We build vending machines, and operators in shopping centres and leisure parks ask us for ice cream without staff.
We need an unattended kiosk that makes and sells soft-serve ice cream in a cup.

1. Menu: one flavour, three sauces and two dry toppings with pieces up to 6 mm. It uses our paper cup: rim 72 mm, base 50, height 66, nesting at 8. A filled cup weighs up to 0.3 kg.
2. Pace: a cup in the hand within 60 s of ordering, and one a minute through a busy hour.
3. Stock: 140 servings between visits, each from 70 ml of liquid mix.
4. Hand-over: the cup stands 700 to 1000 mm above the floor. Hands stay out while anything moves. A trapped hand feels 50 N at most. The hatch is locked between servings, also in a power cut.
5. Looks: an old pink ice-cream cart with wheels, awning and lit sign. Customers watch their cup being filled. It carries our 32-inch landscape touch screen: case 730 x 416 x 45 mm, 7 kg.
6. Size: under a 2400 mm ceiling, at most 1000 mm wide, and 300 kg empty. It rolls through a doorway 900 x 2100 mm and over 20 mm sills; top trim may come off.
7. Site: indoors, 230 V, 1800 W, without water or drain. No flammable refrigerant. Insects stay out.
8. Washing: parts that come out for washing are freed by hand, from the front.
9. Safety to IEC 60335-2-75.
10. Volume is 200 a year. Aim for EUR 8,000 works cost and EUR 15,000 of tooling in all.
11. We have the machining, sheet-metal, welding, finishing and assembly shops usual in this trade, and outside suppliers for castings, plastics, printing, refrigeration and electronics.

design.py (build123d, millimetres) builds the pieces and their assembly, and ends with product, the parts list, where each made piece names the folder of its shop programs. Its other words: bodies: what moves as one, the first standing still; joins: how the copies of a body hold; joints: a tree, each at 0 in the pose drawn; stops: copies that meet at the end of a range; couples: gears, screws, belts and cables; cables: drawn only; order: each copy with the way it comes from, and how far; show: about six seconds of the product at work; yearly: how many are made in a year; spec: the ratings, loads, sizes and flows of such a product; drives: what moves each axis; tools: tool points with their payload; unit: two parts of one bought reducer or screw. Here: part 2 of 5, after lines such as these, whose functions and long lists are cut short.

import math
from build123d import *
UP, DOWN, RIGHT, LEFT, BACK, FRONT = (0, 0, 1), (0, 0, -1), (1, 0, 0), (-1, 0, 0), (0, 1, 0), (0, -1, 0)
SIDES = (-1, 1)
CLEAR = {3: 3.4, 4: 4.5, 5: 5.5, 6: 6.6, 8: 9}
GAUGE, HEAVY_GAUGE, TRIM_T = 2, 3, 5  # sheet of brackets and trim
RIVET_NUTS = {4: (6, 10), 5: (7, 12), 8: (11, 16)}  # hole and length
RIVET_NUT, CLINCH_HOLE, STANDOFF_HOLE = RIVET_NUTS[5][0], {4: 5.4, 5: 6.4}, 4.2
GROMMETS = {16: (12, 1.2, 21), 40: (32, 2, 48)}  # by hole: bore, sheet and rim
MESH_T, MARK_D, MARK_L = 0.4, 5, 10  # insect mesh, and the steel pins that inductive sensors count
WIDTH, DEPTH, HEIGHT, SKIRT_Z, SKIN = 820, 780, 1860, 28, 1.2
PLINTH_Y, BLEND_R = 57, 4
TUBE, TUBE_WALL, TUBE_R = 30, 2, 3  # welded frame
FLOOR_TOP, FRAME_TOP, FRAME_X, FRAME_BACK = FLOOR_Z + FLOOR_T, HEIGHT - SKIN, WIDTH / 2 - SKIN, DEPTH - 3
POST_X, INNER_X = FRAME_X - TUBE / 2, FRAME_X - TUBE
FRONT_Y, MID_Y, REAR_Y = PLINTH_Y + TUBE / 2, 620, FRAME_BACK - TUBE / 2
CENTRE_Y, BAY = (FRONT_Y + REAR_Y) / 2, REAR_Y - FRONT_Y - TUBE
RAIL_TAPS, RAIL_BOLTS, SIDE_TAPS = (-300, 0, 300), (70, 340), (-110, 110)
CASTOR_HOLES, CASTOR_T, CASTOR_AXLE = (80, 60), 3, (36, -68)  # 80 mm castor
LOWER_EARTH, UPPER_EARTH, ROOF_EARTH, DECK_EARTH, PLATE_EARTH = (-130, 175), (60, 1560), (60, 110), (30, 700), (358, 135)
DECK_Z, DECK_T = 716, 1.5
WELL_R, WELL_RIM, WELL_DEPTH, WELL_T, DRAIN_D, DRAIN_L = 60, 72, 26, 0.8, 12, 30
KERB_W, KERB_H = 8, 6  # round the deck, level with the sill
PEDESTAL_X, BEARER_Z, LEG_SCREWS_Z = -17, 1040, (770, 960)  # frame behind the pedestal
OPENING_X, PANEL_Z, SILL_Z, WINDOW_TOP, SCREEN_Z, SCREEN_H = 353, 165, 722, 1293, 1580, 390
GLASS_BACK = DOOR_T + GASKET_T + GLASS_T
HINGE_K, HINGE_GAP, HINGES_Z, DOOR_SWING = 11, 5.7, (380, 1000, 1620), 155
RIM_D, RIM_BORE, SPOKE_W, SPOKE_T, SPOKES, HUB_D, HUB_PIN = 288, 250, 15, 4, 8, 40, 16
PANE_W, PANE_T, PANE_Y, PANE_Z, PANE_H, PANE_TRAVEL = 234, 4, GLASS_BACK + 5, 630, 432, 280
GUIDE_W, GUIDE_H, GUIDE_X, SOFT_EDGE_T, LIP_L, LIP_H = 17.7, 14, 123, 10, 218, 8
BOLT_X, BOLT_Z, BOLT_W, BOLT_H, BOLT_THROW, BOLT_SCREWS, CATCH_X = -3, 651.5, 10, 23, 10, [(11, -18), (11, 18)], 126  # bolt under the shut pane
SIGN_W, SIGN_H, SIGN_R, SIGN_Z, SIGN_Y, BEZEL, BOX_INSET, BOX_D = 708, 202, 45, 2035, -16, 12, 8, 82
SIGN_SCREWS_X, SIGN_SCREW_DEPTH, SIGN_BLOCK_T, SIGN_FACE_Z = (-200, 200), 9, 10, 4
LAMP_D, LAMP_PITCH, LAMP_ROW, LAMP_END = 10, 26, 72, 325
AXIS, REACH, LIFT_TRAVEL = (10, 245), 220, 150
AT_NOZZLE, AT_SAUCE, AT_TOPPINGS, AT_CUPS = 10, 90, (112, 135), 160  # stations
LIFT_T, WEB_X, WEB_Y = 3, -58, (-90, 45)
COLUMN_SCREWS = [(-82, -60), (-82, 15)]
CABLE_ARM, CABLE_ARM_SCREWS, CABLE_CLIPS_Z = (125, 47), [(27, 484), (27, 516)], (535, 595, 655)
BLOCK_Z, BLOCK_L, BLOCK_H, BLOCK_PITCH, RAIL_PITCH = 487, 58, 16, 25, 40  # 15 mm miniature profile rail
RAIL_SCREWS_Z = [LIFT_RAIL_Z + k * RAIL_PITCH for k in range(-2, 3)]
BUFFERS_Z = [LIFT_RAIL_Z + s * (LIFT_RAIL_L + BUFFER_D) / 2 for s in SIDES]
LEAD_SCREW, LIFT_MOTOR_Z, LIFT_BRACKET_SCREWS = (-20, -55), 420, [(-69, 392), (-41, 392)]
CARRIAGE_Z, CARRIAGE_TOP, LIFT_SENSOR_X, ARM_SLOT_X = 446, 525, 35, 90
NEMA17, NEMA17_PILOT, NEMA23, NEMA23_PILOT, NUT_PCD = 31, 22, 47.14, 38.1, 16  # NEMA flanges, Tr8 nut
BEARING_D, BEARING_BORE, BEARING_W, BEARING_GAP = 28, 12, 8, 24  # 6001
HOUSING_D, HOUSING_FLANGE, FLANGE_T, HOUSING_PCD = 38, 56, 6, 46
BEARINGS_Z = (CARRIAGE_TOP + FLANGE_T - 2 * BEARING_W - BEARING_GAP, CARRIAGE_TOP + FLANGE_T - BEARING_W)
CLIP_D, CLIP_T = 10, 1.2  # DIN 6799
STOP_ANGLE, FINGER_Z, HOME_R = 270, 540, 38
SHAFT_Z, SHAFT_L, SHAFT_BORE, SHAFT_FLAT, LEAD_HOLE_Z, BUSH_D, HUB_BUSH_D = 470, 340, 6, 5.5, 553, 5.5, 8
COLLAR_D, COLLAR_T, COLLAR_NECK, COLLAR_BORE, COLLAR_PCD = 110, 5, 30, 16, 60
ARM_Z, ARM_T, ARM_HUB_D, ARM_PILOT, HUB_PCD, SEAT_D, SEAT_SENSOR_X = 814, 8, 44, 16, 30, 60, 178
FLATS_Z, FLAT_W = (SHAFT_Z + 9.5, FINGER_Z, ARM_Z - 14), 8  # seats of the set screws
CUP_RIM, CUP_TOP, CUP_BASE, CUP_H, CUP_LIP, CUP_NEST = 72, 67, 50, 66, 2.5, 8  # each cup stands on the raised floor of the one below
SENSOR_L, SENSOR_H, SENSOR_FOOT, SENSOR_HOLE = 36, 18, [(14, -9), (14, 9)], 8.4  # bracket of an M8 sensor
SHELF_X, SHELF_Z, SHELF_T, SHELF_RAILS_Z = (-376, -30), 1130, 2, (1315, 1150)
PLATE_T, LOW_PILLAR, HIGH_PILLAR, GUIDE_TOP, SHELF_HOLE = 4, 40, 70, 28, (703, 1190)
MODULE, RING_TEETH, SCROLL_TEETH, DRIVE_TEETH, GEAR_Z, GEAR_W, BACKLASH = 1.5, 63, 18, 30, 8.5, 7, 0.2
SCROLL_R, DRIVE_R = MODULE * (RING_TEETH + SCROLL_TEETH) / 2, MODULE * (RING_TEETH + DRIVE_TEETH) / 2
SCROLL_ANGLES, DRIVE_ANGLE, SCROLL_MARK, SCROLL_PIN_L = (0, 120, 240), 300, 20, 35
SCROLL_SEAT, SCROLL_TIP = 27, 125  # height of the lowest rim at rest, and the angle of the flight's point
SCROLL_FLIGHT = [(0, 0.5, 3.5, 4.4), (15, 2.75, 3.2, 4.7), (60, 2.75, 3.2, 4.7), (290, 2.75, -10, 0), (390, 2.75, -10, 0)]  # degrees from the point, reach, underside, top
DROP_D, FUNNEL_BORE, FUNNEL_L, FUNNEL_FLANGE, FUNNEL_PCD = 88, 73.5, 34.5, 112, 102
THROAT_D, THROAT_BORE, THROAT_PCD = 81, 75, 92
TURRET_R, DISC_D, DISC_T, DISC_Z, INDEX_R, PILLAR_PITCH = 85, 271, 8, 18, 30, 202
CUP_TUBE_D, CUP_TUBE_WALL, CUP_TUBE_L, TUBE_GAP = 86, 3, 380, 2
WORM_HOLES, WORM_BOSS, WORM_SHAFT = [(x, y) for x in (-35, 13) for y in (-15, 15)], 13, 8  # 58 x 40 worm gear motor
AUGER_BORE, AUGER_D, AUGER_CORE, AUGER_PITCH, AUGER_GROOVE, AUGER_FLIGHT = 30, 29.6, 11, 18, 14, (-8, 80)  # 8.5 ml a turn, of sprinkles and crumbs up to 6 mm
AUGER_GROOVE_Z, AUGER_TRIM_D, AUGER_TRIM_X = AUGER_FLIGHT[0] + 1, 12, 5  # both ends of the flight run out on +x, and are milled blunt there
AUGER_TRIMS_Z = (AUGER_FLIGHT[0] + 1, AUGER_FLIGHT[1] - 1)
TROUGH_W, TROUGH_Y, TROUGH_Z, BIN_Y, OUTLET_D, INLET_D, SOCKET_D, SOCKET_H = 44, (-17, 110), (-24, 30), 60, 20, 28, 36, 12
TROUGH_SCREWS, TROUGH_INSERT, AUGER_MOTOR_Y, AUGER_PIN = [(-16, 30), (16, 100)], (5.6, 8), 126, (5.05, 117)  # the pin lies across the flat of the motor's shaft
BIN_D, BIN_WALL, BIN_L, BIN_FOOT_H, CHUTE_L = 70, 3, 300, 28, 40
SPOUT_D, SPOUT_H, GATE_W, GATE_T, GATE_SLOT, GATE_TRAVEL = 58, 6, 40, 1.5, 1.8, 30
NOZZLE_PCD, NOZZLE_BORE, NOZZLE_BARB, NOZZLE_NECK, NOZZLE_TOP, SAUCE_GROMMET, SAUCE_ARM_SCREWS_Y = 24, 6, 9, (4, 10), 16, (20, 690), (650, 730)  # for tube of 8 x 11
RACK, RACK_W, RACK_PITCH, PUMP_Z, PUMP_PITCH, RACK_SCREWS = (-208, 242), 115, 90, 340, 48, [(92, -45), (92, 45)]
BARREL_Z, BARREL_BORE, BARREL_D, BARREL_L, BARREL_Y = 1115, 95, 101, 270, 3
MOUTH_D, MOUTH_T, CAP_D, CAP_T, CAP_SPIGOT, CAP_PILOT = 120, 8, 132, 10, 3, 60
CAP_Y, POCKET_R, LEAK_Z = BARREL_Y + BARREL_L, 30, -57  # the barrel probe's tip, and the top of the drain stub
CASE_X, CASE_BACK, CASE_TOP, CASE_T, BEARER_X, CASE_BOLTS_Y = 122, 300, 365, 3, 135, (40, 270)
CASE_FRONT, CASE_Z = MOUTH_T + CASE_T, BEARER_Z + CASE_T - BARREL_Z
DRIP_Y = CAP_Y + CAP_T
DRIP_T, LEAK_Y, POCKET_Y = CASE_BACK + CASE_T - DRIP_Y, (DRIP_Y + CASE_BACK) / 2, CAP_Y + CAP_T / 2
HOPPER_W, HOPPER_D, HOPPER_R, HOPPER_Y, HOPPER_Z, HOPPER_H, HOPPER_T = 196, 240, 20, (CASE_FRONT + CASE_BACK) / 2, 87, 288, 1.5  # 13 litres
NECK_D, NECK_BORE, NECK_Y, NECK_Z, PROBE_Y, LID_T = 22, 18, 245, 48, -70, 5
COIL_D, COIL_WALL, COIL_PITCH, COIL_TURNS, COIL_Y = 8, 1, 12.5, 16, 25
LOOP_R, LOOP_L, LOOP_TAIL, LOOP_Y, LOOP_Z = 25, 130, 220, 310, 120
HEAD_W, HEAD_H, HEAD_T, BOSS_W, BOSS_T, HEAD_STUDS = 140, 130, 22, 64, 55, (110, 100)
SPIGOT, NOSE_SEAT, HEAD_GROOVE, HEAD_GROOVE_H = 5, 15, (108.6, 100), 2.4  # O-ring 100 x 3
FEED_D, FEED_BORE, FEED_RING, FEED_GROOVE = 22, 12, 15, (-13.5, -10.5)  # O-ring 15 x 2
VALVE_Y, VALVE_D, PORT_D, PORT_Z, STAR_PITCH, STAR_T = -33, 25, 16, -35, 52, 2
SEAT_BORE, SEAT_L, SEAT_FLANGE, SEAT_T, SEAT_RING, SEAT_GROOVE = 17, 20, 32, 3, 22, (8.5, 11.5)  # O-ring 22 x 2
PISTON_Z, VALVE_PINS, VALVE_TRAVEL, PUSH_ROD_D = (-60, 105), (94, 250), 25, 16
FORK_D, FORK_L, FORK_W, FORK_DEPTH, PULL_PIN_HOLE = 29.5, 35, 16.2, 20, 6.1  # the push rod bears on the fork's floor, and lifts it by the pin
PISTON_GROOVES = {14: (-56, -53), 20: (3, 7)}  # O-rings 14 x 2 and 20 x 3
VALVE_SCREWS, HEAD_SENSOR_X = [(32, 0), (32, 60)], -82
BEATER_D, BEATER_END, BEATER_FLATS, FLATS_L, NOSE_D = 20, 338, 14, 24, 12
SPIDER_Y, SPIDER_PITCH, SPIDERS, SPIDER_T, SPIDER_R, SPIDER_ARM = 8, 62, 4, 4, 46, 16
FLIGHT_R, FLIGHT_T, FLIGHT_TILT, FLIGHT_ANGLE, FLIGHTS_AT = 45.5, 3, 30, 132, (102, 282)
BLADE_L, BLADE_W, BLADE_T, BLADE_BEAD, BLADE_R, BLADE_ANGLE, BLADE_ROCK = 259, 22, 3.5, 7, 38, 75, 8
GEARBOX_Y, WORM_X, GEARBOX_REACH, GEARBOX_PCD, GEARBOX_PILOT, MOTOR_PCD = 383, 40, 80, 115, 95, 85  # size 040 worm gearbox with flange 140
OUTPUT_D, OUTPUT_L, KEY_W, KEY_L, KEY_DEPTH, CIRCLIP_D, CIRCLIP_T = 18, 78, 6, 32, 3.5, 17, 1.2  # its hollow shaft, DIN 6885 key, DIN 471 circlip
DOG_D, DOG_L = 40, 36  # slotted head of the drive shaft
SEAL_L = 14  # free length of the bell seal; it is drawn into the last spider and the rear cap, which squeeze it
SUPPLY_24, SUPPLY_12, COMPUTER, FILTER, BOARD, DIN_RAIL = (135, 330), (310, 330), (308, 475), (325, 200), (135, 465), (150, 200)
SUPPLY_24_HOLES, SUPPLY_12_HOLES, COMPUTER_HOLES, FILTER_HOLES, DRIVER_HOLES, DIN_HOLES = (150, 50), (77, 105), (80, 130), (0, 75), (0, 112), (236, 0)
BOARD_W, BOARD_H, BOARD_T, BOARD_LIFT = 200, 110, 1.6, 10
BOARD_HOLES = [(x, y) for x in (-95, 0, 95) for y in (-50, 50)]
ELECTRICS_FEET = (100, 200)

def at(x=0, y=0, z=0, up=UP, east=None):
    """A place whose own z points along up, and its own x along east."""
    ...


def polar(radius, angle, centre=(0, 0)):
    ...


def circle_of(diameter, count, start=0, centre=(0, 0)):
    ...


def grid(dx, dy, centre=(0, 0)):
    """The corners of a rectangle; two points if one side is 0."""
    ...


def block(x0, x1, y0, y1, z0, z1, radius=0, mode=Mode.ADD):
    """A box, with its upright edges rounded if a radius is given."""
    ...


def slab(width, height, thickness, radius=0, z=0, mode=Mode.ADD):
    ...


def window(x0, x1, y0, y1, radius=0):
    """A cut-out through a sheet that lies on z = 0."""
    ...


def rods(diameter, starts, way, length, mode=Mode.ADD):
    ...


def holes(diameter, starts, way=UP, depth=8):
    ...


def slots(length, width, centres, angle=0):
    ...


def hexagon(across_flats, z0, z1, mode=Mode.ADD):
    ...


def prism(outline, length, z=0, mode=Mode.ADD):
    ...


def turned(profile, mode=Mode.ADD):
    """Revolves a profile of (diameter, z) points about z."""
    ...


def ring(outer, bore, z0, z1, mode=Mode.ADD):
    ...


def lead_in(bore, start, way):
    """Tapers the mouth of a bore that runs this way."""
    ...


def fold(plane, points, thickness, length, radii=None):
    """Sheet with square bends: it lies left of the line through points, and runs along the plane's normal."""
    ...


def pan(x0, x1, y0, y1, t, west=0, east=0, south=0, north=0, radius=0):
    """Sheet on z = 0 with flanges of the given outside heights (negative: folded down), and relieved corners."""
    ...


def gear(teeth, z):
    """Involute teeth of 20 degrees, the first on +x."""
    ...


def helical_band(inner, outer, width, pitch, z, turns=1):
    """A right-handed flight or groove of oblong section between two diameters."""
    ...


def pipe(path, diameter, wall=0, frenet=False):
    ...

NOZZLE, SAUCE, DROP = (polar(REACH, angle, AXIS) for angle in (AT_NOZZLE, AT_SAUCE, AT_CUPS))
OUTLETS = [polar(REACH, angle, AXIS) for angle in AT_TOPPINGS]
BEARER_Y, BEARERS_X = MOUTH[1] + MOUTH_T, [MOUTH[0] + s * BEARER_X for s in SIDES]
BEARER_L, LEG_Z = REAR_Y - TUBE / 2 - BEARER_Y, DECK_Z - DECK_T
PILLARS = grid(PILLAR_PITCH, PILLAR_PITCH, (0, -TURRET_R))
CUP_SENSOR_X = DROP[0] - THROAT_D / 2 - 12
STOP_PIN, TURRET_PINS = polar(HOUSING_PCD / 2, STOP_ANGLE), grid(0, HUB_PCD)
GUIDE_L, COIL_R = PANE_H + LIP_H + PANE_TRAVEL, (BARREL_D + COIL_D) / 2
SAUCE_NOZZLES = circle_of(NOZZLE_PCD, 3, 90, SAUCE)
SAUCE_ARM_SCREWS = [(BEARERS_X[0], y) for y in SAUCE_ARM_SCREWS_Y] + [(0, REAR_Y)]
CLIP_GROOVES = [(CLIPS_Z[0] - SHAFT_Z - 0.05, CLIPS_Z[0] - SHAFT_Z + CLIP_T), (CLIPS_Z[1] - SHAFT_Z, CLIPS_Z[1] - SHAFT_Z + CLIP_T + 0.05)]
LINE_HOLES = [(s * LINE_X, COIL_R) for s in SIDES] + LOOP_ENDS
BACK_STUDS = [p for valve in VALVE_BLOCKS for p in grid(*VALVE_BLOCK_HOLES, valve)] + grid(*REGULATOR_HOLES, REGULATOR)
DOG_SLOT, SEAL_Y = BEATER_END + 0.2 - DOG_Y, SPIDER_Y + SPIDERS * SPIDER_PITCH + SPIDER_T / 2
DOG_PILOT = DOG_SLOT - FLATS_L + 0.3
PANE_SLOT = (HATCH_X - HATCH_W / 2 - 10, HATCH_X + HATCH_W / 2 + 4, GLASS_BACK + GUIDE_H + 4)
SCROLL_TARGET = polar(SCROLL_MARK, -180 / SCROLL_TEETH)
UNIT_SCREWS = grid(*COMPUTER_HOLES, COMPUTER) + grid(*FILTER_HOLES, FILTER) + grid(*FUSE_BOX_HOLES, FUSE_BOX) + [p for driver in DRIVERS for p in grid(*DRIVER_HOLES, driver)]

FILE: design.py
def make_sign_block():
    """Cemented behind the face and screwed through the rim, so that the lamps can be changed; x points inward."""
    with BuildPart() as lug:
        step = BEZEL - BOX_INSET - SKIN + 0.3
        prism([(0, -17), (12, -17), (12, SIGN_FACE_Z), (step, SIGN_FACE_Z), (step, 0), (0, 0)], SIGN_BLOCK_T, -SIGN_BLOCK_T / 2)
        holes(4, [(0, -SIGN_SCREW_DEPTH, 0)], RIGHT, 12)
    return lug.part


# ---------------------------------------------------------------- cup handler

def make_lift_column():
    """Lies on its web: x across, y up the column, z toward the swing axis."""
    with BuildPart() as column:
        top, axis = LEG_Z - FLOOR_TOP, LIFT_T - WEB_X
        pan(*WEB_Y, 0, top, LIFT_T, west=-25, east=-25, south=-36, north=axis + 28)
        holes(3, [(0, z - FLOOR_TOP) for z in RAIL_SCREWS_Z])
        holes(CLEAR[4], [(0, z - FLOOR_TOP) for z in BUFFERS_Z] + [(y, z - FLOOR_TOP) for y, z in CABLE_ARM_SCREWS])
        holes(CLEAR[6], [(y, z - FLOOR_TOP) for y, z in LIFT_BRACKET_SCREWS])
        holes(CLEAR[6], [(y, 0, axis + x) for x, y in COLUMN_SCREWS], BACK)
        holes(CLINCH_HOLE[5], [(y, top, axis + x) for x, y in circle_of(COLLAR_PCD, 3, 60)], FRONT)
        holes(COLLAR_NECK + 2, [(0, top, axis)], FRONT)
        block(-8, 8, top - 5, top, axis, axis + 30, mode=Mode.SUBTRACT)  # the shaft comes in from the side
    return column.part


def make_lift_motor_bracket():
    with BuildPart() as bracket:
        web = WEB_X - LEAD_SCREW[0]
        fold(Plane.XZ.offset(-24), [(48, LIFT_T), (web, LIFT_T), (web, -40)], LIFT_T, 48)
        holes(NEMA17_PILOT + 0.3, [(0, 0)])
        holes(CLEAR[3], grid(NEMA17, NEMA17))
        holes(SENSOR_HOLE, [(LIFT_SENSOR_X, 0)])
        holes(CLINCH_HOLE[5], [(web, y - LEAD_SCREW[1], z - LIFT_MOTOR_Z) for y, z in LIFT_BRACKET_SCREWS], RIGHT)
    return bracket.part


def make_cable_arm():
    """Holds the fixed ends of the three leads that hang in loops to the lift."""
    with BuildPart() as arm:
        (x, y), foot = CABLE_ARM, CABLE_ARM_SCREWS[0][1] - 9
        fold(Plane.XY.offset(foot), [(x + 16, y), (WEB_X, y), (WEB_X, 19)], LIFT_T, 50)
        block(x - 16, x + 16, y - LIFT_T, y, foot, CABLE_CLIPS_Z[-1] + 16)
        holes(CLEAR[4], [(WEB_X, *p) for p in CABLE_ARM_SCREWS], RIGHT)
    return arm.part


def make_lift_carriage():
    with BuildPart() as carriage:
        web, top = WEB_X + BLOCK_H, CARRIAGE_TOP - CARRIAGE_Z
        fold(Plane.XZ.offset(-32), [(48, top), (web, top), (web, 0), (31, 0)], LIFT_T, 104)
        holes(NEMA23_PILOT + 0.3, [(0, 0)])
        holes(CLEAR[5], grid(NEMA23, NEMA23))
        holes(10.6, [LEAD_SCREW], UP, top)
        holes(3, grid(0, NUT_PCD, LEAD_SCREW))
        holes(HOUSING_D + 0.3, [(0, 0, top)], DOWN)
        holes(3, [(*p, top) for p in circle_of(HOUSING_PCD, 3, 60)], DOWN)
        holes(SENSOR_HOLE, [(*polar(HOME_R, AT_NOZZLE), top)], DOWN)
        holes(CLEAR[3], [(web, *p) for p in grid(BLOCK_PITCH, BLOCK_PITCH, (0, BLOCK_Z - CARRIAGE_Z))], RIGHT)
    return carriage.part


def make_swing_housing():
    with BuildPart() as housing:
        seat = BEARINGS_Z[0] - CARRIAGE_TOP
        turned([(24, seat - 3), (HOUSING_D - 2, seat - 3), (HOUSING_D, seat - 2), (HOUSING_D, 0), (HOUSING_FLANGE, 0), (HOUSING_FLANGE, FLANGE_T),
                (BEARING_D + 1, FLANGE_T), (BEARING_D, FLANGE_T - 0.5), (BEARING_D, seat), (24, seat)])
        holes(CLEAR[3], circle_of(HOUSING_PCD, 3, 60))
        holes(4, [STOP_PIN])
    return housing.part


def make_bearing_spacer():
    with BuildPart() as spacer:
        ring(BEARING_D - 0.2, 24, 0, BEARING_GAP)
    return spacer.part


def make_shaft_spacer():
    with BuildPart() as spacer:
        ring(16, BEARING_BORE + 0.1, 0, BEARING_GAP)
    return spacer.part


def make_bearing_cap():
    with BuildPart() as cap:
        ring(HOUSING_FLANGE, 25, 0, GAUGE)
        holes(CLEAR[3], circle_of(HOUSING_PCD, 3, 60))
        holes(CLEAR[4], [STOP_PIN])
    return cap.part


def make_swing_shaft():
    with BuildPart() as shaft:
        turned([(SHAFT_BORE, 0), (BEARING_BORE - 1, 0), (BEARING_BORE, 0.5), (BEARING_BORE, SHAFT_L - 0.5), (BEARING_BORE - 1, SHAFT_L), (SHAFT_BORE, SHAFT_L)])
        for z0, z1 in CLIP_GROOVES:
            ring(BEARING_BORE + 1, CLIP_D, z0, z1, Mode.SUBTRACT)
        for z in FLATS_Z:
            block(SHAFT_FLAT, 10, -10, 10, z - SHAFT_Z - FLAT_W / 2, z - SHAFT_Z + FLAT_W / 2, mode=Mode.SUBTRACT)
        holes(BUSH_D, [(0, 0, LEAD_HOLE_Z - SHAFT_Z)], FRONT)  # the seat sensor's lead
    return shaft.part


def make_stop_collar():
    with BuildPart() as collar:
        turned([(BEARING_BORE + 1, -6), (28, -6), (28, 5.5), (27, 6), (BEARING_BORE + 0.05, 6), (BEARING_BORE + 0.05, -5.5)])
        holes(5, [(0, 0)], RIGHT, 14)
    return collar.part


def make_deck_collar():
    """Keeps spills from the shaft's hole; its bore stays clear of the shaft, which only the rail guides."""
    with BuildPart() as collar:
        bore, foot = COLLAR_BORE, -DECK_T - LIFT_T
        turned([(bore + 2, foot), (COLLAR_NECK - 1, foot), (COLLAR_NECK, foot + 0.5), (COLLAR_NECK, 0), (COLLAR_D, 0), (COLLAR_D, COLLAR_T - 2),
                (COLLAR_D - 4, COLLAR_T), (COLLAR_NECK, COLLAR_T), (COLLAR_NECK - 4, 20), (bore, 20), (bore, foot + 1)])
        holes(CLEAR[6], circle_of(COLLAR_PCD, 3, 60))
    return collar.part


def make_arm_hub():
    """Overhangs the deck collar, so that drips fall clear of the shaft."""
    with BuildPart() as hub:
        bore = BEARING_BORE + 0.05
        turned([(bore + 1, -24), (ARM_HUB_D - 1, -24), (ARM_HUB_D, -23.5), (ARM_HUB_D, 0), (ARM_PILOT, 0), (ARM_PILOT, ARM_T - 0.5), (ARM_PILOT - 1, ARM_T),
                (HUB_BUSH_D, ARM_T), (HUB_BUSH_D, -4), (bore, -4), (bore, -23.5)])
        holes(4, circle_of(HUB_PCD, 3, 60), DOWN, 24)
        holes(6, [(0, 0, -14)], RIGHT, ARM_HUB_D)
    return hub.part


def make_arm():
    with BuildPart() as arm:
        with BuildSketch() as outline:
            Circle(ARM_HUB_D / 2)
            Rectangle(REACH, 28, align=(Align.MIN, Align.CENTER))
            with Locations((REACH, 0)):
                Circle(SEAT_D / 2 + 8)
            fillet(outline.vertices().filter_by(lambda v: abs(v.Y) > 1), 15)
        extrude(amount=ARM_T)
        holes(SEAT_D, [(REACH, 0)])
        holes(ARM_PILOT + 0.3, [(0, 0)])
        holes(CLEAR[4], circle_of(HUB_PCD, 3, 60))
        holes(4, [(SEAT_SENSOR_X - x, y) for x, y in SENSOR_FOOT])
        slots(36, 7, [(ARM_SLOT_X, 0)])  # the sensor's lead passes down
    return arm.part


# ---------------------------------------------------------------- cups, toppings and sauces

def make_shelf():
    with BuildPart() as shelf:
        front, back = CENTRE_Y - BAY / 2, CENTRE_Y + BAY / 2
        pan(*SHELF_X, front, back, SHELF_T, west=35, east=170, south=SHELF_RAILS_Z[0] + 13 - SHELF_Z, north=35)
        holes(CLEAR[6], [(-x, front, SHELF_RAILS_Z[0] - SHELF_Z) for x in RAIL_BOLTS], BACK)
        holes(CLEAR[6], [(-x, back, SHELF_RAILS_Z[1] - SHELF_Z) for x in RAIL_BOLTS], FRONT)
        holes(THROAT_D + 2, [DROP])
        holes(CLEAR[5], [(DROP[0] + x, DROP[1] + y) for x, y in PILLARS])
        holes(CLEAR[4], [(CUP_SENSOR_X - x, DROP[1] + y) for x, y in SENSOR_FOOT])
        holes(OUTLET_D + 12, OUTLETS)  # clear of the chutes' welds
        holes(CLEAR[4], [(a + x, b + y) for a, b in OUTLETS for x, y in TROUGH_SCREWS])
        holes(40, [(SHELF_X[1], SHELF_HOLE[0], SHELF_HOLE[1] - SHELF_Z)], LEFT)  # cable way
    return shelf.part


def make_release_plate():
    with BuildPart() as plate:
        half = PILLAR_PITCH / 2 + 12
        block(-half, half, -TURRET_R - half, 62, 0, PLATE_T, 12)
        holes(THROAT_D + 0.4, [(0, 0)])
        holes(CLEAR[3], circle_of(THROAT_PCD, 3, 30))
        holes(CLEAR[5], PILLARS)
        holes(6.1, [polar(SCROLL_R, angle) for angle in SCROLL_ANGLES])
        holes(SENSOR_HOLE, [(SCROLL_R + SCROLL_MARK, 0)])
        with Locations(Rot(0, 0, DRIVE_ANGLE) * Pos(DRIVE_R, 0) * Rot(0, 0, 180)):
            holes(WORM_BOSS + 0.4, [(0, 0)])
            holes(CLEAR[4], WORM_HOLES)
    return plate.part


def make_cup_throat():
    """Guides the falling cup, and is the ring gear's journal."""
    with BuildPart() as throat:
        top = GEAR_Z + GEAR_W
        turned([(THROAT_BORE, -56), (THROAT_D - 1, -56), (THROAT_D, -55.5), (THROAT_D, 0), (100, 0), (100, GEAR_Z - 0.1), (THROAT_D - 0.2, GEAR_Z - 0.1),
                (THROAT_D - 0.2, top - 0.5), (THROAT_D - 1.2, top), (THROAT_BORE + 2, top), (THROAT_BORE, top - 3)])
        holes(3, circle_of(THROAT_PCD, 3, 30), UP, GEAR_Z)
        holes(10, [(0, 0, SENSOR_H - LOW_PILLAR - PLATE_T)], LEFT, THROAT_D)  # the cup sensor looks through
    return throat.part


def make_ring_gear():
    with BuildPart() as wheel:
        gear(RING_TEETH, 0)
        holes(THROAT_D, [(0, 0)])
    return wheel.part


def make_drive_pinion():
    with BuildPart() as pinion:
        gear(DRIVE_TEETH, GEAR_Z)
        rods(22, [(0, 0, 0.5)], UP, GEAR_Z)
        holes(WORM_SHAFT + 0.05, [(0, 0)], UP, 20)
        holes(4, [(0, 0, 4.5)], RIGHT, 11)
    return pinion.part


def make_scroll():
    """In one turn the flight's point enters over the lowest rim, its wedge forces that cup off, and its shelf takes the stack."""
    with BuildPart() as scroll:
        core, foot = 2 * SCROLL_R - CUP_RIM - 1, GEAR_Z + GEAR_W + 0.3
        rods(16, [(0, 0, 0.2)], UP, foot)
        gear(SCROLL_TEETH, GEAR_Z + 0.3)
        rods(core, [(0, 0, foot)], UP, SCROLL_PIN_L - 0.2 - foot)
        chamfer(scroll.edges().sort_by(Axis.Z)[-1], 2)
        for start, end in zip(SCROLL_FLIGHT, SCROLL_FLIGHT[1:]):
            steps, sections = math.ceil((end[0] - start[0]) / 10) + 1, []
            for k in range(steps + 1):
                angle, reach, low, high = (a + (b - a) * k / steps for a, b in zip(start, end))
                corners = ((-0.6, low), (reach, low), (reach, high), (-0.6, high))
                sections.append(Face(Wire.make_polygon([(*polar(core / 2 + r, SCROLL_TIP - angle), SCROLL_SEAT + z) for r, z in corners])))
            loft(sections)
        holes(8.3, [(0, 0)], UP, SCROLL_PIN_L)
        holes(MARK_D + 0.2, [(*SCROLL_TARGET, foot)], UP, MARK_L)
    return scroll.part


def make_cup_funnel():
    """Centres a fresh stack on its way from the table to the scrolls."""
    with BuildPart() as funnel:
        turned([(DROP_D + 1, 0), (FUNNEL_BORE, 6 - FUNNEL_L), (FUNNEL_BORE, -FUNNEL_L), (THROAT_D, -FUNNEL_L), (DROP_D + 5, -FLANGE_T), (FUNNEL_FLANGE, -FLANGE_T), (FUNNEL_FLANGE, 0)])
        holes(CLEAR[3], circle_of(FUNNEL_PCD, 3, 30), DOWN, FLANGE_T)
    return funnel.part


def make_cup_table():
    with BuildPart() as table:
        slab(DISC_D, DISC_D, PLATE_T, 60)
        holes(DROP_D, [(0, TURRET_R)])
        holes(3, circle_of(FUNNEL_PCD, 3, 30, (0, TURRET_R)))
        holes(WORM_BOSS + 0.4, [(0, 0)])
        holes(CLEAR[4], WORM_HOLES)
        holes(CLEAR[5], grid(PILLAR_PITCH, PILLAR_PITCH))
        holes(SENSOR_HOLE, [(INDEX_R, 0)])
    return table.part


def make_turret_guide():
    with BuildPart() as guide:
        turned([(CLEAR[5], 0), (24, 0), (24, DISC_Z - 0.1), (12, DISC_Z - 0.1), (12, GUIDE_TOP - 1), (10, GUIDE_TOP), (CLEAR[5], GUIDE_TOP)])
    return guide.part


def make_turret_hub():
    with BuildPart() as hub:
        bore = WORM_SHAFT + 0.05
        turned([(bore + 1, 3), (39, 3), (40, 3.5), (40, DISC_Z), (HUB_PIN, DISC_Z), (HUB_PIN, DISC_Z + 5), (HUB_PIN - 2, DISC_Z + 6), (bore, DISC_Z + 6), (bore, 3.5)])
        holes(4, TURRET_PINS, UP, DISC_Z)
        holes(5, [(0, 0, 8)], RIGHT, 20)
    return hub.part


def make_turret_disc():
    with BuildPart() as disc:
        ring(DISC_D, HUB_PIN + 0.3, 0, DISC_T)
        holes(CUP_TUBE_D + 0.2, circle_of(2 * TURRET_R, 4))
        holes(CLEAR[4], TURRET_PINS)
        holes(MARK_D + 0.1, circle_of(2 * INDEX_R, 4))
    return disc.part


def make_cup_tube():
    with BuildPart() as tube:
        ring(CUP_TUBE_D, CUP_TUBE_D - 2 * CUP_TUBE_WALL, 0, CUP_TUBE_L)
    return tube.part


def make_turret_lid():
    with BuildPart() as lid:
        ring(DISC_D, HUB_PIN + 0.2, 0, SPOKE_T)
    return lid.part


def make_auger_housing():
    with BuildPart() as housing:
        block(-TROUGH_W / 2, TROUGH_W / 2, *TROUGH_Y, *TROUGH_Z, 3)
        holes(AUGER_BORE, [(0, AUGER_FLIGHT[0] - 0.5, 0)], BACK, 130)  # its end keeps the auger on the motor's shaft
        holes(OUTLET_D, [(0, 0)], DOWN, 30)
        holes(INLET_D, [(0, BIN_Y)], UP, 30)
        holes(SOCKET_D, [(0, BIN_Y, TROUGH_Z[1])], DOWN, SOCKET_H)
        holes(TROUGH_INSERT[0], [(*p, TROUGH_Z[0]) for p in TROUGH_SCREWS], UP, TROUGH_INSERT[1] + 1)
    return housing.part


def make_auger():
    with BuildPart() as auger:
        (tip, end), head = AUGER_FLIGHT, AUGER_MOTOR_Y - 3
        rods(AUGER_D, [(0, 0, tip)], UP, end - tip)
        for z in range(AUGER_GROOVE_Z - 2 * AUGER_PITCH, end, AUGER_PITCH):
            add(helical_band(AUGER_CORE, AUGER_D + 2, AUGER_GROOVE, AUGER_PITCH, z), mode=Mode.SUBTRACT)
        relief = end + AUGER_PITCH
        turned([(0, end), (AUGER_CORE - 0.4, end), (AUGER_CORE - 0.4, relief), (AUGER_D, relief), (AUGER_D, head), (0, head)])
        holes(AUGER_TRIM_D, [(AUGER_TRIM_X, 0, z) for z in AUGER_TRIMS_Z], RIGHT, AUGER_D)
        holes(WORM_SHAFT + 0.05, [(0, 0, head)], DOWN, 12.5)  # the shaft's end takes the thrust
        holes(4, [(AUGER_PIN[0], -AUGER_D / 2, AUGER_PIN[1])], BACK, AUGER_D / 2 + 10)
    return auger.part


def make_auger_bracket():
    with BuildPart() as bracket:
        fold(Plane.YZ.offset(-TROUGH_W / 2), [(TROUGH_Y[0], TROUGH_Z[0] - 2), (AUGER_MOTOR_Y, TROUGH_Z[0] - 2), (AUGER_MOTOR_Y, 43)], GAUGE, TROUGH_W)
        holes(OUTLET_D + 4.2, [(0, 0, TROUGH_Z[0])], DOWN)
        holes(CLEAR[4], [(*p, TROUGH_Z[0]) for p in TROUGH_SCREWS], DOWN)
        holes(WORM_BOSS + 0.4, [(0, AUGER_MOTOR_Y, 0)], FRONT)
        holes(CLEAR[4], [(y, AUGER_MOTOR_Y, -x) for x, y in WORM_HOLES], FRONT)
    return bracket.part


def make_topping_chute():
    """Welded to the auger bracket from below."""
    with BuildPart() as chute:
        ring(OUTLET_D + 4, OUTLET_D, -CHUTE_L, 0)
    return chute.part


def make_bin_spout():
    """Cemented under the foot, with the gate's channel between them."""
    with BuildPart() as spout:
        turned([(INLET_D, -SOCKET_H), (SOCKET_D - 2, -SOCKET_H), (SOCKET_D - 0.2, 1 - SOCKET_H), (SOCKET_D - 0.2, 0), (SPOUT_D, 0), (SPOUT_D, SPOUT_H), (INLET_D, SPOUT_H)])
        slab(GATE_W, SPOUT_D + 2, GATE_SLOT, z=SPOUT_H - GATE_SLOT, mode=Mode.SUBTRACT)
    return spout.part


def make_bin_gate():
    """Pushed in, it shuts the bin. Its sprung edges hold it by friction, and its barbs are pinched to draw it out for washing."""
    with BuildPart() as gate:
        side, guide = GATE_W / 2 - 0.2, math.sqrt(SPOUT_D ** 2 - GATE_W ** 2) / 2
        tab, bump = -guide - GATE_TRAVEL, -GATE_TRAVEL / 2
        half = [(side + 3, tab - 10), (side + 3, tab), (side, tab), (side, bump - 4), (side + 0.4, bump), (side, bump + 4), (side, guide), (side + 1.4, guide), (side, guide + 5)]
        prism(half + [(-x, y) for x, y in half[::-1]], GATE_T)
        holes(INLET_D, [(0, 0)])
        slots(28, 1.5, grid(2 * side - 5.5, 0, (0, bump)) + grid(2 * side - 5.5, 0, (0, guide - 2)), 90)
    return gate.part


def make_bin_foot():
    with BuildPart() as foot:
        turned([(INLET_D, 0), (SPOUT_D, 0), (BIN_D + 6, BIN_FOOT_H - 2), (BIN_D + 6, BIN_FOOT_H + 8), (BIN_D + 0.1, BIN_FOOT_H + 8), (BIN_D + 0.1, BIN_FOOT_H),
                (BIN_D - 2 * BIN_WALL, BIN_FOOT_H), (INLET_D, 2)])
    return foot.part


def make_bin_tube():
    with BuildPart() as tube:
        ring(BIN_D, BIN_D - 2 * BIN_WALL, 0, BIN_L)
    return tube.part


def make_bin_lid():
    with BuildPart() as lid:
        plug = BIN_D - 2 * BIN_WALL - 0.6
        turned([(0, -6), (plug - 2, -6), (plug, -5), (plug, 0), (BIN_D + 4, 0), (BIN_D + 4, 4), (BIN_D + 2, 5), (0, 5)])
    return lid.part


def make_sauce_arm():
    """Closes the pedestal's top, and holds the nozzles over the swing circle."""
    with BuildPart() as arm:
        block(PEDESTAL_X, BEARERS_X[0] + TUBE / 2, MID_Y + 2, FRAME_BACK - 2, 0, GAUGE, 3)
        block(PEDESTAL_X, 2 * SAUCE[0] - PEDESTAL_X, SAUCE[1] - 27, MID_Y + 60, 0, GAUGE, 20)
        holes(CLEAR[6], SAUCE_ARM_SCREWS)
        holes(NOZZLE_BARB + 0.2, SAUCE_NOZZLES)
        holes(40, [SAUCE_GROMMET])
    return arm.part


def make_sauce_nozzle():
    with BuildPart() as nozzle:
        turned([(NOZZLE_BORE, -12), (8, -12), (13, -4), (13, 0), (NOZZLE_BARB, 0), (NOZZLE_BARB, 11), (7.5, NOZZLE_TOP), (NOZZLE_BORE, NOZZLE_TOP)])
        ring(NOZZLE_BARB + 1, NOZZLE_BARB - 1, *NOZZLE_NECK, Mode.SUBTRACT)
    return nozzle.part

def make_sauce_rack():
    with BuildPart() as rack:
        fold(Plane.XZ.offset(-1.5 * RACK_PITCH), [(0, PUMP_Z + 30), (0, 0), (RACK_W, 0), (RACK_W, 40)], GAUGE, 3 * RACK_PITCH)
        holes(CLEAR[6], RACK_SCREWS)
        holes(30, [(0, k * RACK_PITCH, PUMP_Z) for k in (-1, 0, 1)], RIGHT)
        holes(CLEAR[4], [(0, k * RACK_PITCH + s * PUMP_PITCH / 2, PUMP_Z) for k in (-1, 0, 1) for s in SIDES], RIGHT)
    return rack.part


# ---------------------------------------------------------------- freezer

def make_barrel():
    # honed once more after its ring, cap and neck are welded on
    with BuildPart() as barrel:
        ring(BARREL_D, BARREL_BORE, 0, BARREL_L)
        holes(NECK_D + 0.1, [(0, 0, NECK_Y - BARREL_Y)], FRONT, BARREL_D)
    return barrel.part


def make_mouth_ring():
    """TIG-welded to the barrel, and dressed flush in the bore."""
    with BuildPart() as mouth:
        turned([(BARREL_BORE + 2, 0), (MOUTH_D - 1, 0), (MOUTH_D, 0.5), (MOUTH_D, MOUTH_T), (BARREL_D + 0.2, MOUTH_T), (BARREL_D + 0.2, BARREL_Y), (BARREL_BORE, BARREL_Y), (BARREL_BORE, 1)])
    return mouth.part


def make_barrel_cap():
    """The beater's seal runs on its inner face; the barrel probe lies in a pocket behind that face."""
    with BuildPart() as cap:
        turned([(BEATER_D + 3, -CAP_SPIGOT), (BARREL_BORE - 1.2, -CAP_SPIGOT), (BARREL_BORE - 0.2, 0.5 - CAP_SPIGOT), (BARREL_BORE - 0.2, 0), (CAP_D, 0), (CAP_D, CAP_T), (CAP_PILOT, CAP_T),
                (CAP_PILOT, CAP_T + 1.5), (CAP_PILOT - 1, CAP_T + 2), (BEATER_D + 1, CAP_T + 2), (BEATER_D + 1, 1 - CAP_SPIGOT)])
        holes(8, circle_of(GEARBOX_PCD, 4, 45), UP, CAP_T)
        holes(5, [(-CAP_D / 2, 0, CAP_T / 2)], RIGHT, 14)
        holes(3.2, [(-CAP_D / 2, 0, CAP_T / 2)], RIGHT, CAP_D / 2 - POCKET_R + 2)
    return cap.part


def make_drip_ring():
    """Goes in through the back plate after welding. It keeps the cold from that plate, centres the gearbox, and drains what passes the seal."""
    with BuildPart() as drip:
        bore, pilot, floor = CAP_PILOT + 0.1, GEARBOX_PILOT - 0.1, DRIP_T - CASE_T
        turned([(bore, 0), (CAP_D - 2, 0), (CAP_D, 1), (CAP_D, DRIP_T), (pilot, DRIP_T), (pilot, DRIP_T + 3.5), (pilot - 1, DRIP_T + 4),
                (BEATER_D + 6, DRIP_T + 4), (BEATER_D + 6, floor), (bore, floor)])
        holes(CLEAR[8], circle_of(GEARBOX_PCD, 4, 45), UP, DRIP_T)
        holes(DRAIN_D - 0.1, [(0, 0, LEAK_Y - DRIP_Y)], BACK, CAP_D)
    return drip.part


def make_evaporator():
    with BuildPart() as coil:
        pipe(Wire([Edge.make_helix(COIL_PITCH, COIL_PITCH, COIL_R, center=(0, 0, k * COIL_PITCH)) for k in range(COIL_TURNS)]), COIL_D, COIL_WALL, True)
    return coil.part


def make_hopper_coil():
    with BuildPart() as coil:
        with BuildLine() as path:
            run = Line((0, 0), (LOOP_TAIL, 0))
            for turn, length in ((180, LOOP_L), (-180, LOOP_L), (180, LOOP_TAIL)):
                bend = JernArc(run @ 1, run % 1, LOOP_R, turn)
                run = Line(bend @ 1, bend @ 1 + (bend % 1) * length)
        pipe(path.wire(), COIL_D, COIL_WALL)
    return coil.part


def make_hopper_wall():
    with BuildPart() as wall:
        fold(Plane.XY, [(0, -HOPPER_D / 2), (HOPPER_W / 2, -HOPPER_D / 2), (HOPPER_W / 2, HOPPER_D / 2), (0, HOPPER_D / 2)], HOPPER_T, HOPPER_H, [HOPPER_R - HOPPER_T] * 2)
    return wall.part


def make_hopper_floor():
    with BuildPart() as floor:
        slab(HOPPER_W, HOPPER_D, HOPPER_T, HOPPER_R)
        holes(NECK_D + 0.2, [(0, NECK_Y - HOPPER_Y)])
    return floor.part


def make_hopper_lid():
    with BuildPart() as lid:
        slab(HOPPER_W + 10, HOPPER_D + 10, LID_T, HOPPER_R + 5)
        slab(HOPPER_W - 5, HOPPER_D - 5, SPIGOT, HOPPER_R - 2, -SPIGOT)
        holes(SENSOR_HOLE, [(0, PROBE_Y, -SPIGOT)], UP, 20)
    return lid.part


def make_feed_neck():
    with BuildPart() as neck:
        ring(NECK_D, NECK_BORE, 0, HOPPER_Z - NECK_Z)
        lead_in(NECK_BORE, (0, 0, HOPPER_Z - NECK_Z), DOWN)
    return neck.part


def make_feed_tube():
    """Mix enters by the orifice and draws air down the tube."""
    with BuildPart() as tube:
        turned([(FEED_BORE, -20), (NECK_BORE - 2, -20), (NECK_BORE - 0.3, -18), (NECK_BORE - 0.3, 0), (FEED_D, 0), (FEED_D, 260), (FEED_BORE, 260)])
        ring(FEED_D, FEED_RING, *FEED_GROOVE, Mode.SUBTRACT)
        holes(3, [(0, 0, 6)], FRONT, FEED_D)
    return tube.part


def make_freezer_front():
    with BuildPart() as front:
        block(-CASE_X, CASE_X, CASE_Z, CASE_TOP, 0, CASE_T)
        holes(BARREL_D + 0.4, [(0, 0)])
        holes(5, [(x, VALVE_PINS[1] + z) for x, z in VALVE_SCREWS])
        holes(4, [(HEAD_SENSOR_X - x, z) for x, z in SENSOR_FOOT])
    return front.part


def make_freezer_back():
    with BuildPart() as back:
        block(-CASE_X, CASE_X, CASE_Z, CASE_TOP, 0, CASE_T)
        holes(CAP_D + 0.3, [(0, 0)])
        holes(12, LINE_HOLES)
        holes(4, BACK_STUDS)
        holes(20, [(0, CASE_TOP - 25)])  # the foam is poured here
    return back.part


def make_freezer_base():
    with BuildPart() as base:
        block(-BEARER_X - 13, BEARER_X + 13, MOUTH_T, CASE_BACK + CASE_T, 0, CASE_T, 5)
        holes(7, [(s * BEARER_X, y) for s in SIDES for y in CASE_BOLTS_Y])
        holes(DRAIN_D + 2, [(0, LEAK_Y)])
    return base.part


def make_freezer_hood():
    """One side, and half of the top; welded tight to the hopper all round."""
    with BuildPart() as hood:
        fold(Plane.XZ.offset(HOPPER_Y - CASE_BACK), [(CASE_X, CASE_Z), (CASE_X, CASE_TOP), (0, CASE_TOP)], SKIN, CASE_BACK - CASE_FRONT)
        slab(HOPPER_W + 0.2, HOPPER_D + 0.2, 5, HOPPER_R + 0.1, CASE_TOP - 5, Mode.SUBTRACT)
        holes(SENSOR_HOLE, [(CASE_X, HOPPER_Y - POCKET_Y, 0)], LEFT)  # on the left for the barrel probe, on the right a vent for the foam
    return hood.part


def make_head():
    """Lies on its sealing face: y is up in the machine, z toward the customer."""
    with BuildPart() as head:
        slab(HEAD_W, HEAD_H, HEAD_T, 14)
        slab(BOSS_W, HEAD_H, BOSS_T, 4)
        rods(BARREL_BORE - 0.4, [(0, 0)], DOWN, SPIGOT)
        ring(*HEAD_GROOVE, 0, HEAD_GROOVE_H, Mode.SUBTRACT)
        holes(CLEAR[8] + 1, grid(*HEAD_STUDS), UP, HEAD_T)
        holes(NOSE_D + 0.2, [(0, 0, -SPIGOT)], UP, NOSE_SEAT)
        holes(VALVE_D, [(0, -HEAD_H / 2, -VALVE_Y)], BACK, HEAD_H)
        holes(PORT_D, [(0, PORT_Z, -SPIGOT)], UP, SPIGOT - VALVE_Y)
        holes(SEAT_FLANGE + 0.2, [(0, -HEAD_H / 2, -VALVE_Y)], BACK, SEAT_T)
        lead_in(VALVE_D, (0, SEAT_T - HEAD_H / 2, -VALVE_Y), BACK)  # for the seat's ring
        lead_in(VALVE_D, (0, HEAD_H / 2, -VALVE_Y), FRONT)  # for the piston's ring
        holes(4, [(s * STAR_PITCH / 2, -HEAD_H / 2, -VALVE_Y) for s in SIDES], BACK, 15)
    return head.part


def make_piston():
    """Its nose shuts the seat below the port, and its upper ring stays above the port. With the pin pulled, its fork slides forward off the push rod."""
    with BuildPart() as piston:
        (foot, top), body, nose, shoulder = PISTON_Z, VALVE_D - 0.2, SEAT_BORE - 0.3, SEAT_L + 2 - HEAD_H / 2
        turned([(0, foot), (nose - 1, foot), (nose, foot + 1), (nose, shoulder), (body - 1, shoulder), (body, shoulder + 1), (body, top - FORK_L), (FORK_D, top - FORK_L),
                (FORK_D, top - 1), (FORK_D - 2, top), (0, top)])
        for root, ends in PISTON_GROOVES.items():
            ring(VALVE_D, root, *ends, Mode.SUBTRACT)
        slab(FORK_W, FORK_D + 2, FORK_DEPTH, z=top - FORK_DEPTH, mode=Mode.SUBTRACT)
        holes(PULL_PIN_HOLE, [(-FORK_D, 0, VALVE_PINS[0])], RIGHT, 2 * FORK_D)
    return piston.part


def make_valve_seat():
    """Its flange lies flush in the head, above the star plate."""
    with BuildPart() as seat:
        body = VALVE_D - 0.1
        turned([(21, 0), (SEAT_FLANGE, 0), (SEAT_FLANGE, SEAT_T), (body, SEAT_T), (body, SEAT_L - 0.5), (body - 1, SEAT_L), (SEAT_BORE + 3, SEAT_L), (SEAT_BORE, SEAT_L - 4), (SEAT_BORE, 4)])
        ring(VALVE_D, SEAT_RING, *SEAT_GROOVE, Mode.SUBTRACT)
    return seat.part


def make_star_plate():
    with BuildPart() as star:
        slab(STAR_PITCH + 16, SEAT_FLANGE + 6, STAR_T, 16)
        with BuildSketch() as outlet:
            Polygon(*[polar(5.5 if k % 2 else 11, 30 * k) for k in range(12)], align=None)
            fillet(outlet.vertices(), 0.8)
        extrude(amount=STAR_T, mode=Mode.SUBTRACT)
        holes(CLEAR[4], grid(STAR_PITCH, 0))
    return star.part


def make_valve_bracket():
    with BuildPart() as bracket:
        fold(Plane.XY.offset(-10), [(44, MOUTH_T - VALVE_Y), (-1.5, MOUTH_T - VALVE_Y), (-1.5, -10)], HEAVY_GAUGE, 80)
        holes(6.2, [(-1.5, 0, 0)], RIGHT)
        holes(CLEAR[5], [(x, MOUTH_T - VALVE_Y, z) for x, z in VALVE_SCREWS], FRONT)
    return bracket.part


def make_beater_shaft():
    with BuildPart() as shaft:
        turned([(0, -8), (NOSE_D - 2, -8), (NOSE_D, -7), (NOSE_D, 5.5), (BEATER_D, 5.5), (BEATER_D, BEATER_END - 2), (BEATER_D - 2, BEATER_END), (0, BEATER_END)])
        for s in SIDES:
            y = s * (BEATER_FLATS / 2 + 10)
            block(-12, 12, y - 10, y + 10, BEATER_END - FLATS_L, BEATER_END, mode=Mode.SUBTRACT)
    return shaft.part


def make_drive_shaft():
    """Keyed in the gearbox; the beater's flats slide into its slot."""
    with BuildPart() as shaft:
        end, bore = DOG_L + OUTPUT_L, BEATER_D + 0.1
        turned([(0, DOG_PILOT), (bore, DOG_PILOT), (bore, 1), (bore + 2, 0), (DOG_D - 2, 0), (DOG_D, 1), (DOG_D, DOG_L), (OUTPUT_D - 0.03, DOG_L), (OUTPUT_D - 0.03, end + 4), (OUTPUT_D - 2, end + 5), (0, end + 5)])
        ring(OUTPUT_D + 1, CIRCLIP_D, end, end + CIRCLIP_T + 0.1, Mode.SUBTRACT)
        slab(DOG_D + 2, BEATER_FLATS + 0.1, DOG_SLOT, mode=Mode.SUBTRACT)
        with BuildSketch(Plane(at(OUTPUT_D / 2 - KEY_DEPTH, 0, DOG_L + OUTPUT_L / 2, RIGHT, UP))):
            SlotOverall(KEY_L, KEY_W)
        extrude(amount=KEY_W, mode=Mode.SUBTRACT)
    return shaft.part


def spider_blank():
    with BuildSketch() as outline:
        Rectangle(2 * SPIDER_R, SPIDER_ARM)
        Circle(SPIDER_R, mode=Mode.INTERSECT)
        Circle(BEATER_D / 2 + 6)
        Circle(BEATER_D / 2 + 0.15, mode=Mode.SUBTRACT)
    extrude(outline.sketch, SPIDER_T / 2, both=True)


def make_blade_stop():
    """Keeps the blades off the head."""
    with BuildPart() as stop:
        spider_blank()
    return stop.part


def make_beater_spider():
    """The blades slide into its keyholes from the rear, and rock in them."""
    with BuildPart() as spider:
        spider_blank()
        with BuildSketch():
            with PolarLocations(BLADE_R, 2):
                Circle(BLADE_BEAD / 2 + 0.2)
                for angle in (BLADE_ANGLE, BLADE_ANGLE + BLADE_ROCK):
                    Rectangle(SPIDER_ARM, BLADE_T + 1.4, angle, (Align.MIN, Align.CENTER))
        extrude(amount=SPIDER_T, both=True, mode=Mode.SUBTRACT)
    return spider.part


def make_beater_flight():
    """Welded on at a slant; the eight form a two-start auger from the shaft to the wall."""
    with BuildPart() as flight:
        tilt, (x, y) = math.radians(FLIGHT_TILT), polar(2 * FLIGHT_R, FLIGHT_ANGLE / 2)
        stretch, shaft = 1 / math.cos(tilt), BEATER_D / 2 + 0.1
        with BuildSketch():
            Ellipse(FLIGHT_R, FLIGHT_R * stretch)
            Polygon((0, 0), (x, -y * stretch), (2 * FLIGHT_R, 0), (x, y * stretch), align=None, mode=Mode.INTERSECT)
            with Locations(*grid(0, FLIGHT_T * math.tan(tilt))):
                Ellipse(shaft, shaft * stretch, mode=Mode.SUBTRACT)
        extrude(amount=FLIGHT_T / 2, both=True)
    return flight.part


def make_scraper_blade():
    """Its bevelled edge runs ahead of the bead that it rocks on, so that the ice cream presses it against the wall."""
    with BuildPart() as blade:
        half = BLADE_T / 2
        with BuildSketch():
            Circle(BLADE_BEAD / 2)
            Polygon((0, -half), (BLADE_W - 6, -half), (BLADE_W, half - 0.25), (BLADE_W, half), (0, half), align=None)
        extrude(amount=BLADE_L)
    return blade.part


# ---------------------------------------------------------------- electrics

def make_electrics_plate():
    with BuildPart() as plate:
        pan(15, 372, FLOOR_TOP, LEG_Z - 2, GAUGE, south=-28)
        holes(CLEAR[6], [(x, LEG_Z - TUBE / 2) for x in RAIL_BOLTS])
        holes(CLEAR[6], [(x, FLOOR_TOP, -TUBE / 2) for x in ELECTRICS_FEET], BACK)
        holes(CLEAR[4], grid(*SUPPLY_24_HOLES, SUPPLY_24) + [PLATE_EARTH])
        holes(CLEAR[3], grid(*SUPPLY_12_HOLES, SUPPLY_12))
        holes(RIVET_NUTS[4][0], UNIT_SCREWS + grid(*DIN_HOLES, DIN_RAIL))
        holes(STANDOFF_HOLE, [(BOARD[0] + x, BOARD[1] + y) for x, y in BOARD_HOLES])
    return plate.part


def make_controller_board():
    with BuildPart() as board:
        slab(BOARD_W, BOARD_H, BOARD_T)
        holes(3.2, BOARD_HOLES)
    return board.part


# ---------------------------------------------------------------- standard parts and bought units
# Units keep their mounting and overall sizes

HEADS = {"ISO7380": {3: (5.7, 1.65, 2), 4: (7.6, 2.2, 2.5), 5: (9.5, 2.75, 3), 6: (10.5, 3.3, 4)},
         "ISO4762": {4: (7, 4, 3), 5: (8.5, 5, 4), 6: (10, 6, 5)}, "ISO4017": {6: (10, 4, 0), 8: (13, 5.3, 0)}}


def make_screw(standard, d, length):
    with BuildPart() as screw:
        turned([(0, -length), (0.77 * d, -length), (d, 0.12 * d - length), (d, 0), (0, 0)])
        if standard == "ISO4026":
            hexagon(d / 2, -d / 2, 0, Mode.SUBTRACT)
            return screw.part
        head, height, key = HEADS[standard][d]
        if standard == "ISO4017":
            hexagon(head, 0, height)
        else:
            rods(head, [(0, 0)], UP, height)
            fillet(screw.edges().sort_by(Axis.Z)[-1], height * (0.85 if standard == "ISO7380" else 0.1))
            hexagon(key, 0.45 * height, height, Mode.SUBTRACT)
    return screw.part


def make_turned_part(*profile):
    """Any bought part that is plain and round."""
    with BuildPart() as part:
        turned(profile)
    return part.part


def make_nut(d, across_flats, height, flange=0):
    with BuildPart() as nut:
        hexagon(across_flats, 0, height)
        if flange:
            rods(flange, [(0, 0)], UP, 1.2)
        holes(d, [(0, 0)], UP, height)
    return nut.part


def make_weld_stud(d, length):
    return make_turned_part((0, 0), (d + 1.5, 0), (d + 1.5, 1), (d, 1), (d, length), (0, length))


def make_o_ring(bore, cord):
    with BuildPart() as seal:
        Torus((bore + cord) / 2, cord / 2)
    return seal.part


def make_e_clip():
    with BuildPart() as clip:
        ring(20, CLIP_D, 0, CLIP_T)
        window(0, 12, -4.4, 4.4)
    return clip.part


def make_earth_lug():
    with BuildPart() as lug:
        block(-12, 5, -5, 5, 0, 2, 4)
        holes(5.3, [(0, 0)])
    return lug.part


def make_pillar(length, stud):
    with BuildPart() as pillar:
        hexagon(10, 0, length)
        holes(5, [(0, 0, length)], DOWN, 10)
        if stud:
            rods(5, [(0, 0)], DOWN, 10)
        else:
            holes(5, [(0, 0)], UP, 10)
    return pillar.part


def make_nyloc_nut(d, across_flats, steel, height):
    with BuildPart() as nut:
        hexagon(across_flats, 0, steel)
        turned([(0, steel), (0.94 * across_flats, steel), (0.8 * across_flats, height), (0, height)])
        holes(d, [(0, 0)], UP, height)
    return nut.part


def make_rivet_nut(d):
    hole, length = RIVET_NUTS[d]
    return make_turned_part((d, -length), (hole, -length), (hole, 0), (d, 0))  # without its sunk rim and the collar that setting folds


def make_clinch_nut(d, body):
    return make_turned_part((d, -0.9), (CLINCH_HOLE[d], -0.9), (CLINCH_HOLE[d], 0), (body, 0), (body, 2), (d, 2))


def make_clinch_stud(d, length):
    return make_turned_part((0, 0), (d, 0), (d, length - 0.12 * d), (0.77 * d, length), (0, length))


def make_grooved_pin(d, length):
    return make_turned_part((0, 0), (0.8 * d, 0), (d, 0.1 * d), (d, length - 0.1 * d), (0.8 * d, length), (0, length))  # without its three grooves


def make_spring_pin(d, length):
    with BuildPart() as pin:
        turned([(0.6 * d, 0), (0.85 * d, 0), (d, 0.2 * d), (d, length - 0.2 * d), (0.85 * d, length), (0.6 * d, length)])
        block(-0.06 * d, 0.06 * d, -d, 0, 0, length, mode=Mode.SUBTRACT)
    return pin.part


def make_detent_pin():
    with BuildPart() as pin:
        turned([(0, -37), (4.2, -37), (6, -36.1), (6, 0), (10, 0), (10, 2), (0, 2)])
        slab(3.5, 6, 8, 1, 2)
        with Locations((2.15, 0, -30.6)):
            Sphere(1.25)
        with Locations(at(z=19, up=BACK)):  # the ring is drawn without its joint
            Torus(11.75, 0.75)
    return pin.part


def make_barrel_probe():
    with BuildPart() as probe:
        tip = POCKET_R - CAP_D / 2
        turned([(0, tip), (3, tip), (3, -9), (5, -9), (5, 0), (8, 0), (8, 60), (0, 60)])
        hexagon(10, 60, 70)
    return probe.part


def make_rear_seal():
    return make_turned_part((BEATER_D - 0.4, 0), (28, 0), (28, 5), (26, 6), (34, SEAL_L - 1), (34, SEAL_L), (31, SEAL_L), (22, 7), (BEATER_D - 0.4, 7))


def make_parallel_key():
    with BuildPart() as key:
        with BuildSketch():
            SlotOverall(KEY_L, KEY_W)
        extrude(amount=KEY_W)
    return key.part


def make_circlip():
    with BuildPart() as clip:
        rods(CIRCLIP_D + 3.8, [(0, 0.5)], UP, CIRCLIP_T)
        block(-5.8, 5.8, -12.1, -5, 0, CIRCLIP_T, 1)
        holes(CIRCLIP_D, [(0, 0)])
        holes(2, grid(7.6, 0, (0, -9.8)))
        window(-1.8, 1.8, -15, 0)
    return clip.part


def make_deck_kerb():
    with BuildPart() as kerb:
        side, tongue, front, (left, right, slot) = INNER_X - 0.5, OPENING_X - 8, GLASS_BACK + 2, PANE_SLOT
        corner, pedestal, rear = PEDESTAL_X - 0.2, MID_Y - TUBE / 2 - SKIN - 0.2, REAR_Y - TUBE / 2 - 1
        with BuildSketch():
            edge = Polygon((-side, PLINTH_Y), (-tongue, PLINTH_Y), (-tongue, front), (left, front), (left, slot), (right, slot), (right, front), (tongue, front), (tongue, PLINTH_Y),
                           (side, PLINTH_Y), (side, pedestal), (corner, pedestal), (corner, rear), (-side, rear), align=None)
            offset(edge, -KERB_W, kind=Kind.INTERSECTION, mode=Mode.SUBTRACT)
        extrude(amount=KERB_H)
    return kerb.part


def make_pane_lip():
    with BuildPart() as lip:
        block(-4, 4, -5.5, LIP_H, -LIP_L / 2, LIP_L / 2, 2)
        block(-PANE_T / 2, PANE_T / 2, -6, 0, -LIP_L / 2, LIP_L / 2, mode=Mode.SUBTRACT)
        holes(5, [(0, LIP_H / 2, -LIP_L / 2)], UP, LIP_L)
    return lip.part


def make_bolt_case():
    """Its nose is at x = 0; the bolt draws in toward +x."""
    with BuildPart() as case:
        half = BOLT_W / 2 + 0.05
        block(0, 54, -13, 13, 0, BOLT_H + 9, 2)
        block(3, 19, -23, 23, 0, 2, 3)
        holes(CLEAR[4], BOLT_SCREWS)
        block(0, 26, -half, half, BOLT_H - half, BOLT_H + half, mode=Mode.SUBTRACT)
        block(26, 30 + BOLT_THROW, -half - 2, half + 2, BOLT_H - half, BOLT_H + half, mode=Mode.SUBTRACT)
    return case.part


def make_bolt_tongue():
    """The rising catch pushes it in by its ramp."""
    with BuildPart() as tongue:
        half, tip = BOLT_W / 2, -BOLT_THROW - 3
        prism([(tip, -half), (26, -half), (26, -half - 2), (30, -half - 2), (30, half + 2), (26, half + 2), (26, half), (tip + 8.5, half), (tip, 1.5 - half)], BOLT_W, BOLT_H - half)
    return tongue.part


def make_grommet(hole):
    bore, sheet, rim = GROMMETS[hole]
    return make_turned_part((bore, -2), (hole, -2), (rim - 2, 0), (hole, 0), (hole, sheet), (rim, sheet), (rim, sheet + 2), (bore, sheet + 2))


def make_lead_bush(hole):
    return make_turned_part((hole - 1.1, -3), (hole - 0.1, -3), (hole - 0.1, 0), (hole + 2.5, 0), (hole + 2.5, 1), (hole - 1.1, 1))


def make_cable_clip(bundle):
    """A self-adhesive base with its tie; the cables run along x."""
    with BuildPart() as clip:
        slab(25, 25, 3, 2)
        rods(bundle + 2.4, [(-2.4, 0, 3.1 + bundle / 2)], RIGHT, 4.8)
        holes(bundle, [(-3, 0, 3.1 + bundle / 2)], RIGHT)
    return clip.part


def make_sign_lamp():
    return make_turned_part((0, -18), (13, -18), (13, 0), (LAMP_D, 0), (LAMP_D, 6), (7, 8), (0, 8.5))


def make_castor_fork():
    with BuildPart() as fork:
        y, z = CASTOR_AXLE
        slab(100, 85, CASTOR_T, 7.5, -CASTOR_T)
        holes(CLEAR[8], grid(*CASTOR_HOLES), DOWN)
        rods(64, [(0, 0, -CASTOR_T)], DOWN, 12.5)
        with BuildSketch(Plane.YZ.offset(20), Plane.YZ.offset(-22.5)):
            Polygon((-22, -13), (y - 11, z - 11), (y + 11, z - 11), (y + 11, z + 11), (22, -13), align=None)
        extrude(amount=2.5, dir=RIGHT)
        rods(10, [(-28, y, z)], RIGHT, 56)
    return fork.part


def make_levelling_foot():
    with BuildPart() as foot:
        turned([(0, 0), (60, 0), (60, 5), (24, 21), (12, 21), (12, 128), (0, 128)])
        hexagon(17, 21, 28)
    return foot.part


def make_hinge_leaf(side):
    """Side 1 is the frame's half with the pin, side -1 the door's."""
    with BuildPart() as leaf:
        z0, z1 = sorted((0, -side * 40))
        rods(HINGE_K, [(0, 0, z0)], UP, 40)
        block(HINGE_GAP - 2.5, HINGE_GAP, *sorted((side * 2, side * 28)), z0, z1)
        if side > 0:
            rods(6, [(0, 0)], UP, 25)
        else:
            holes(6.2, [(0, 0)], UP, 30)
    return leaf.part
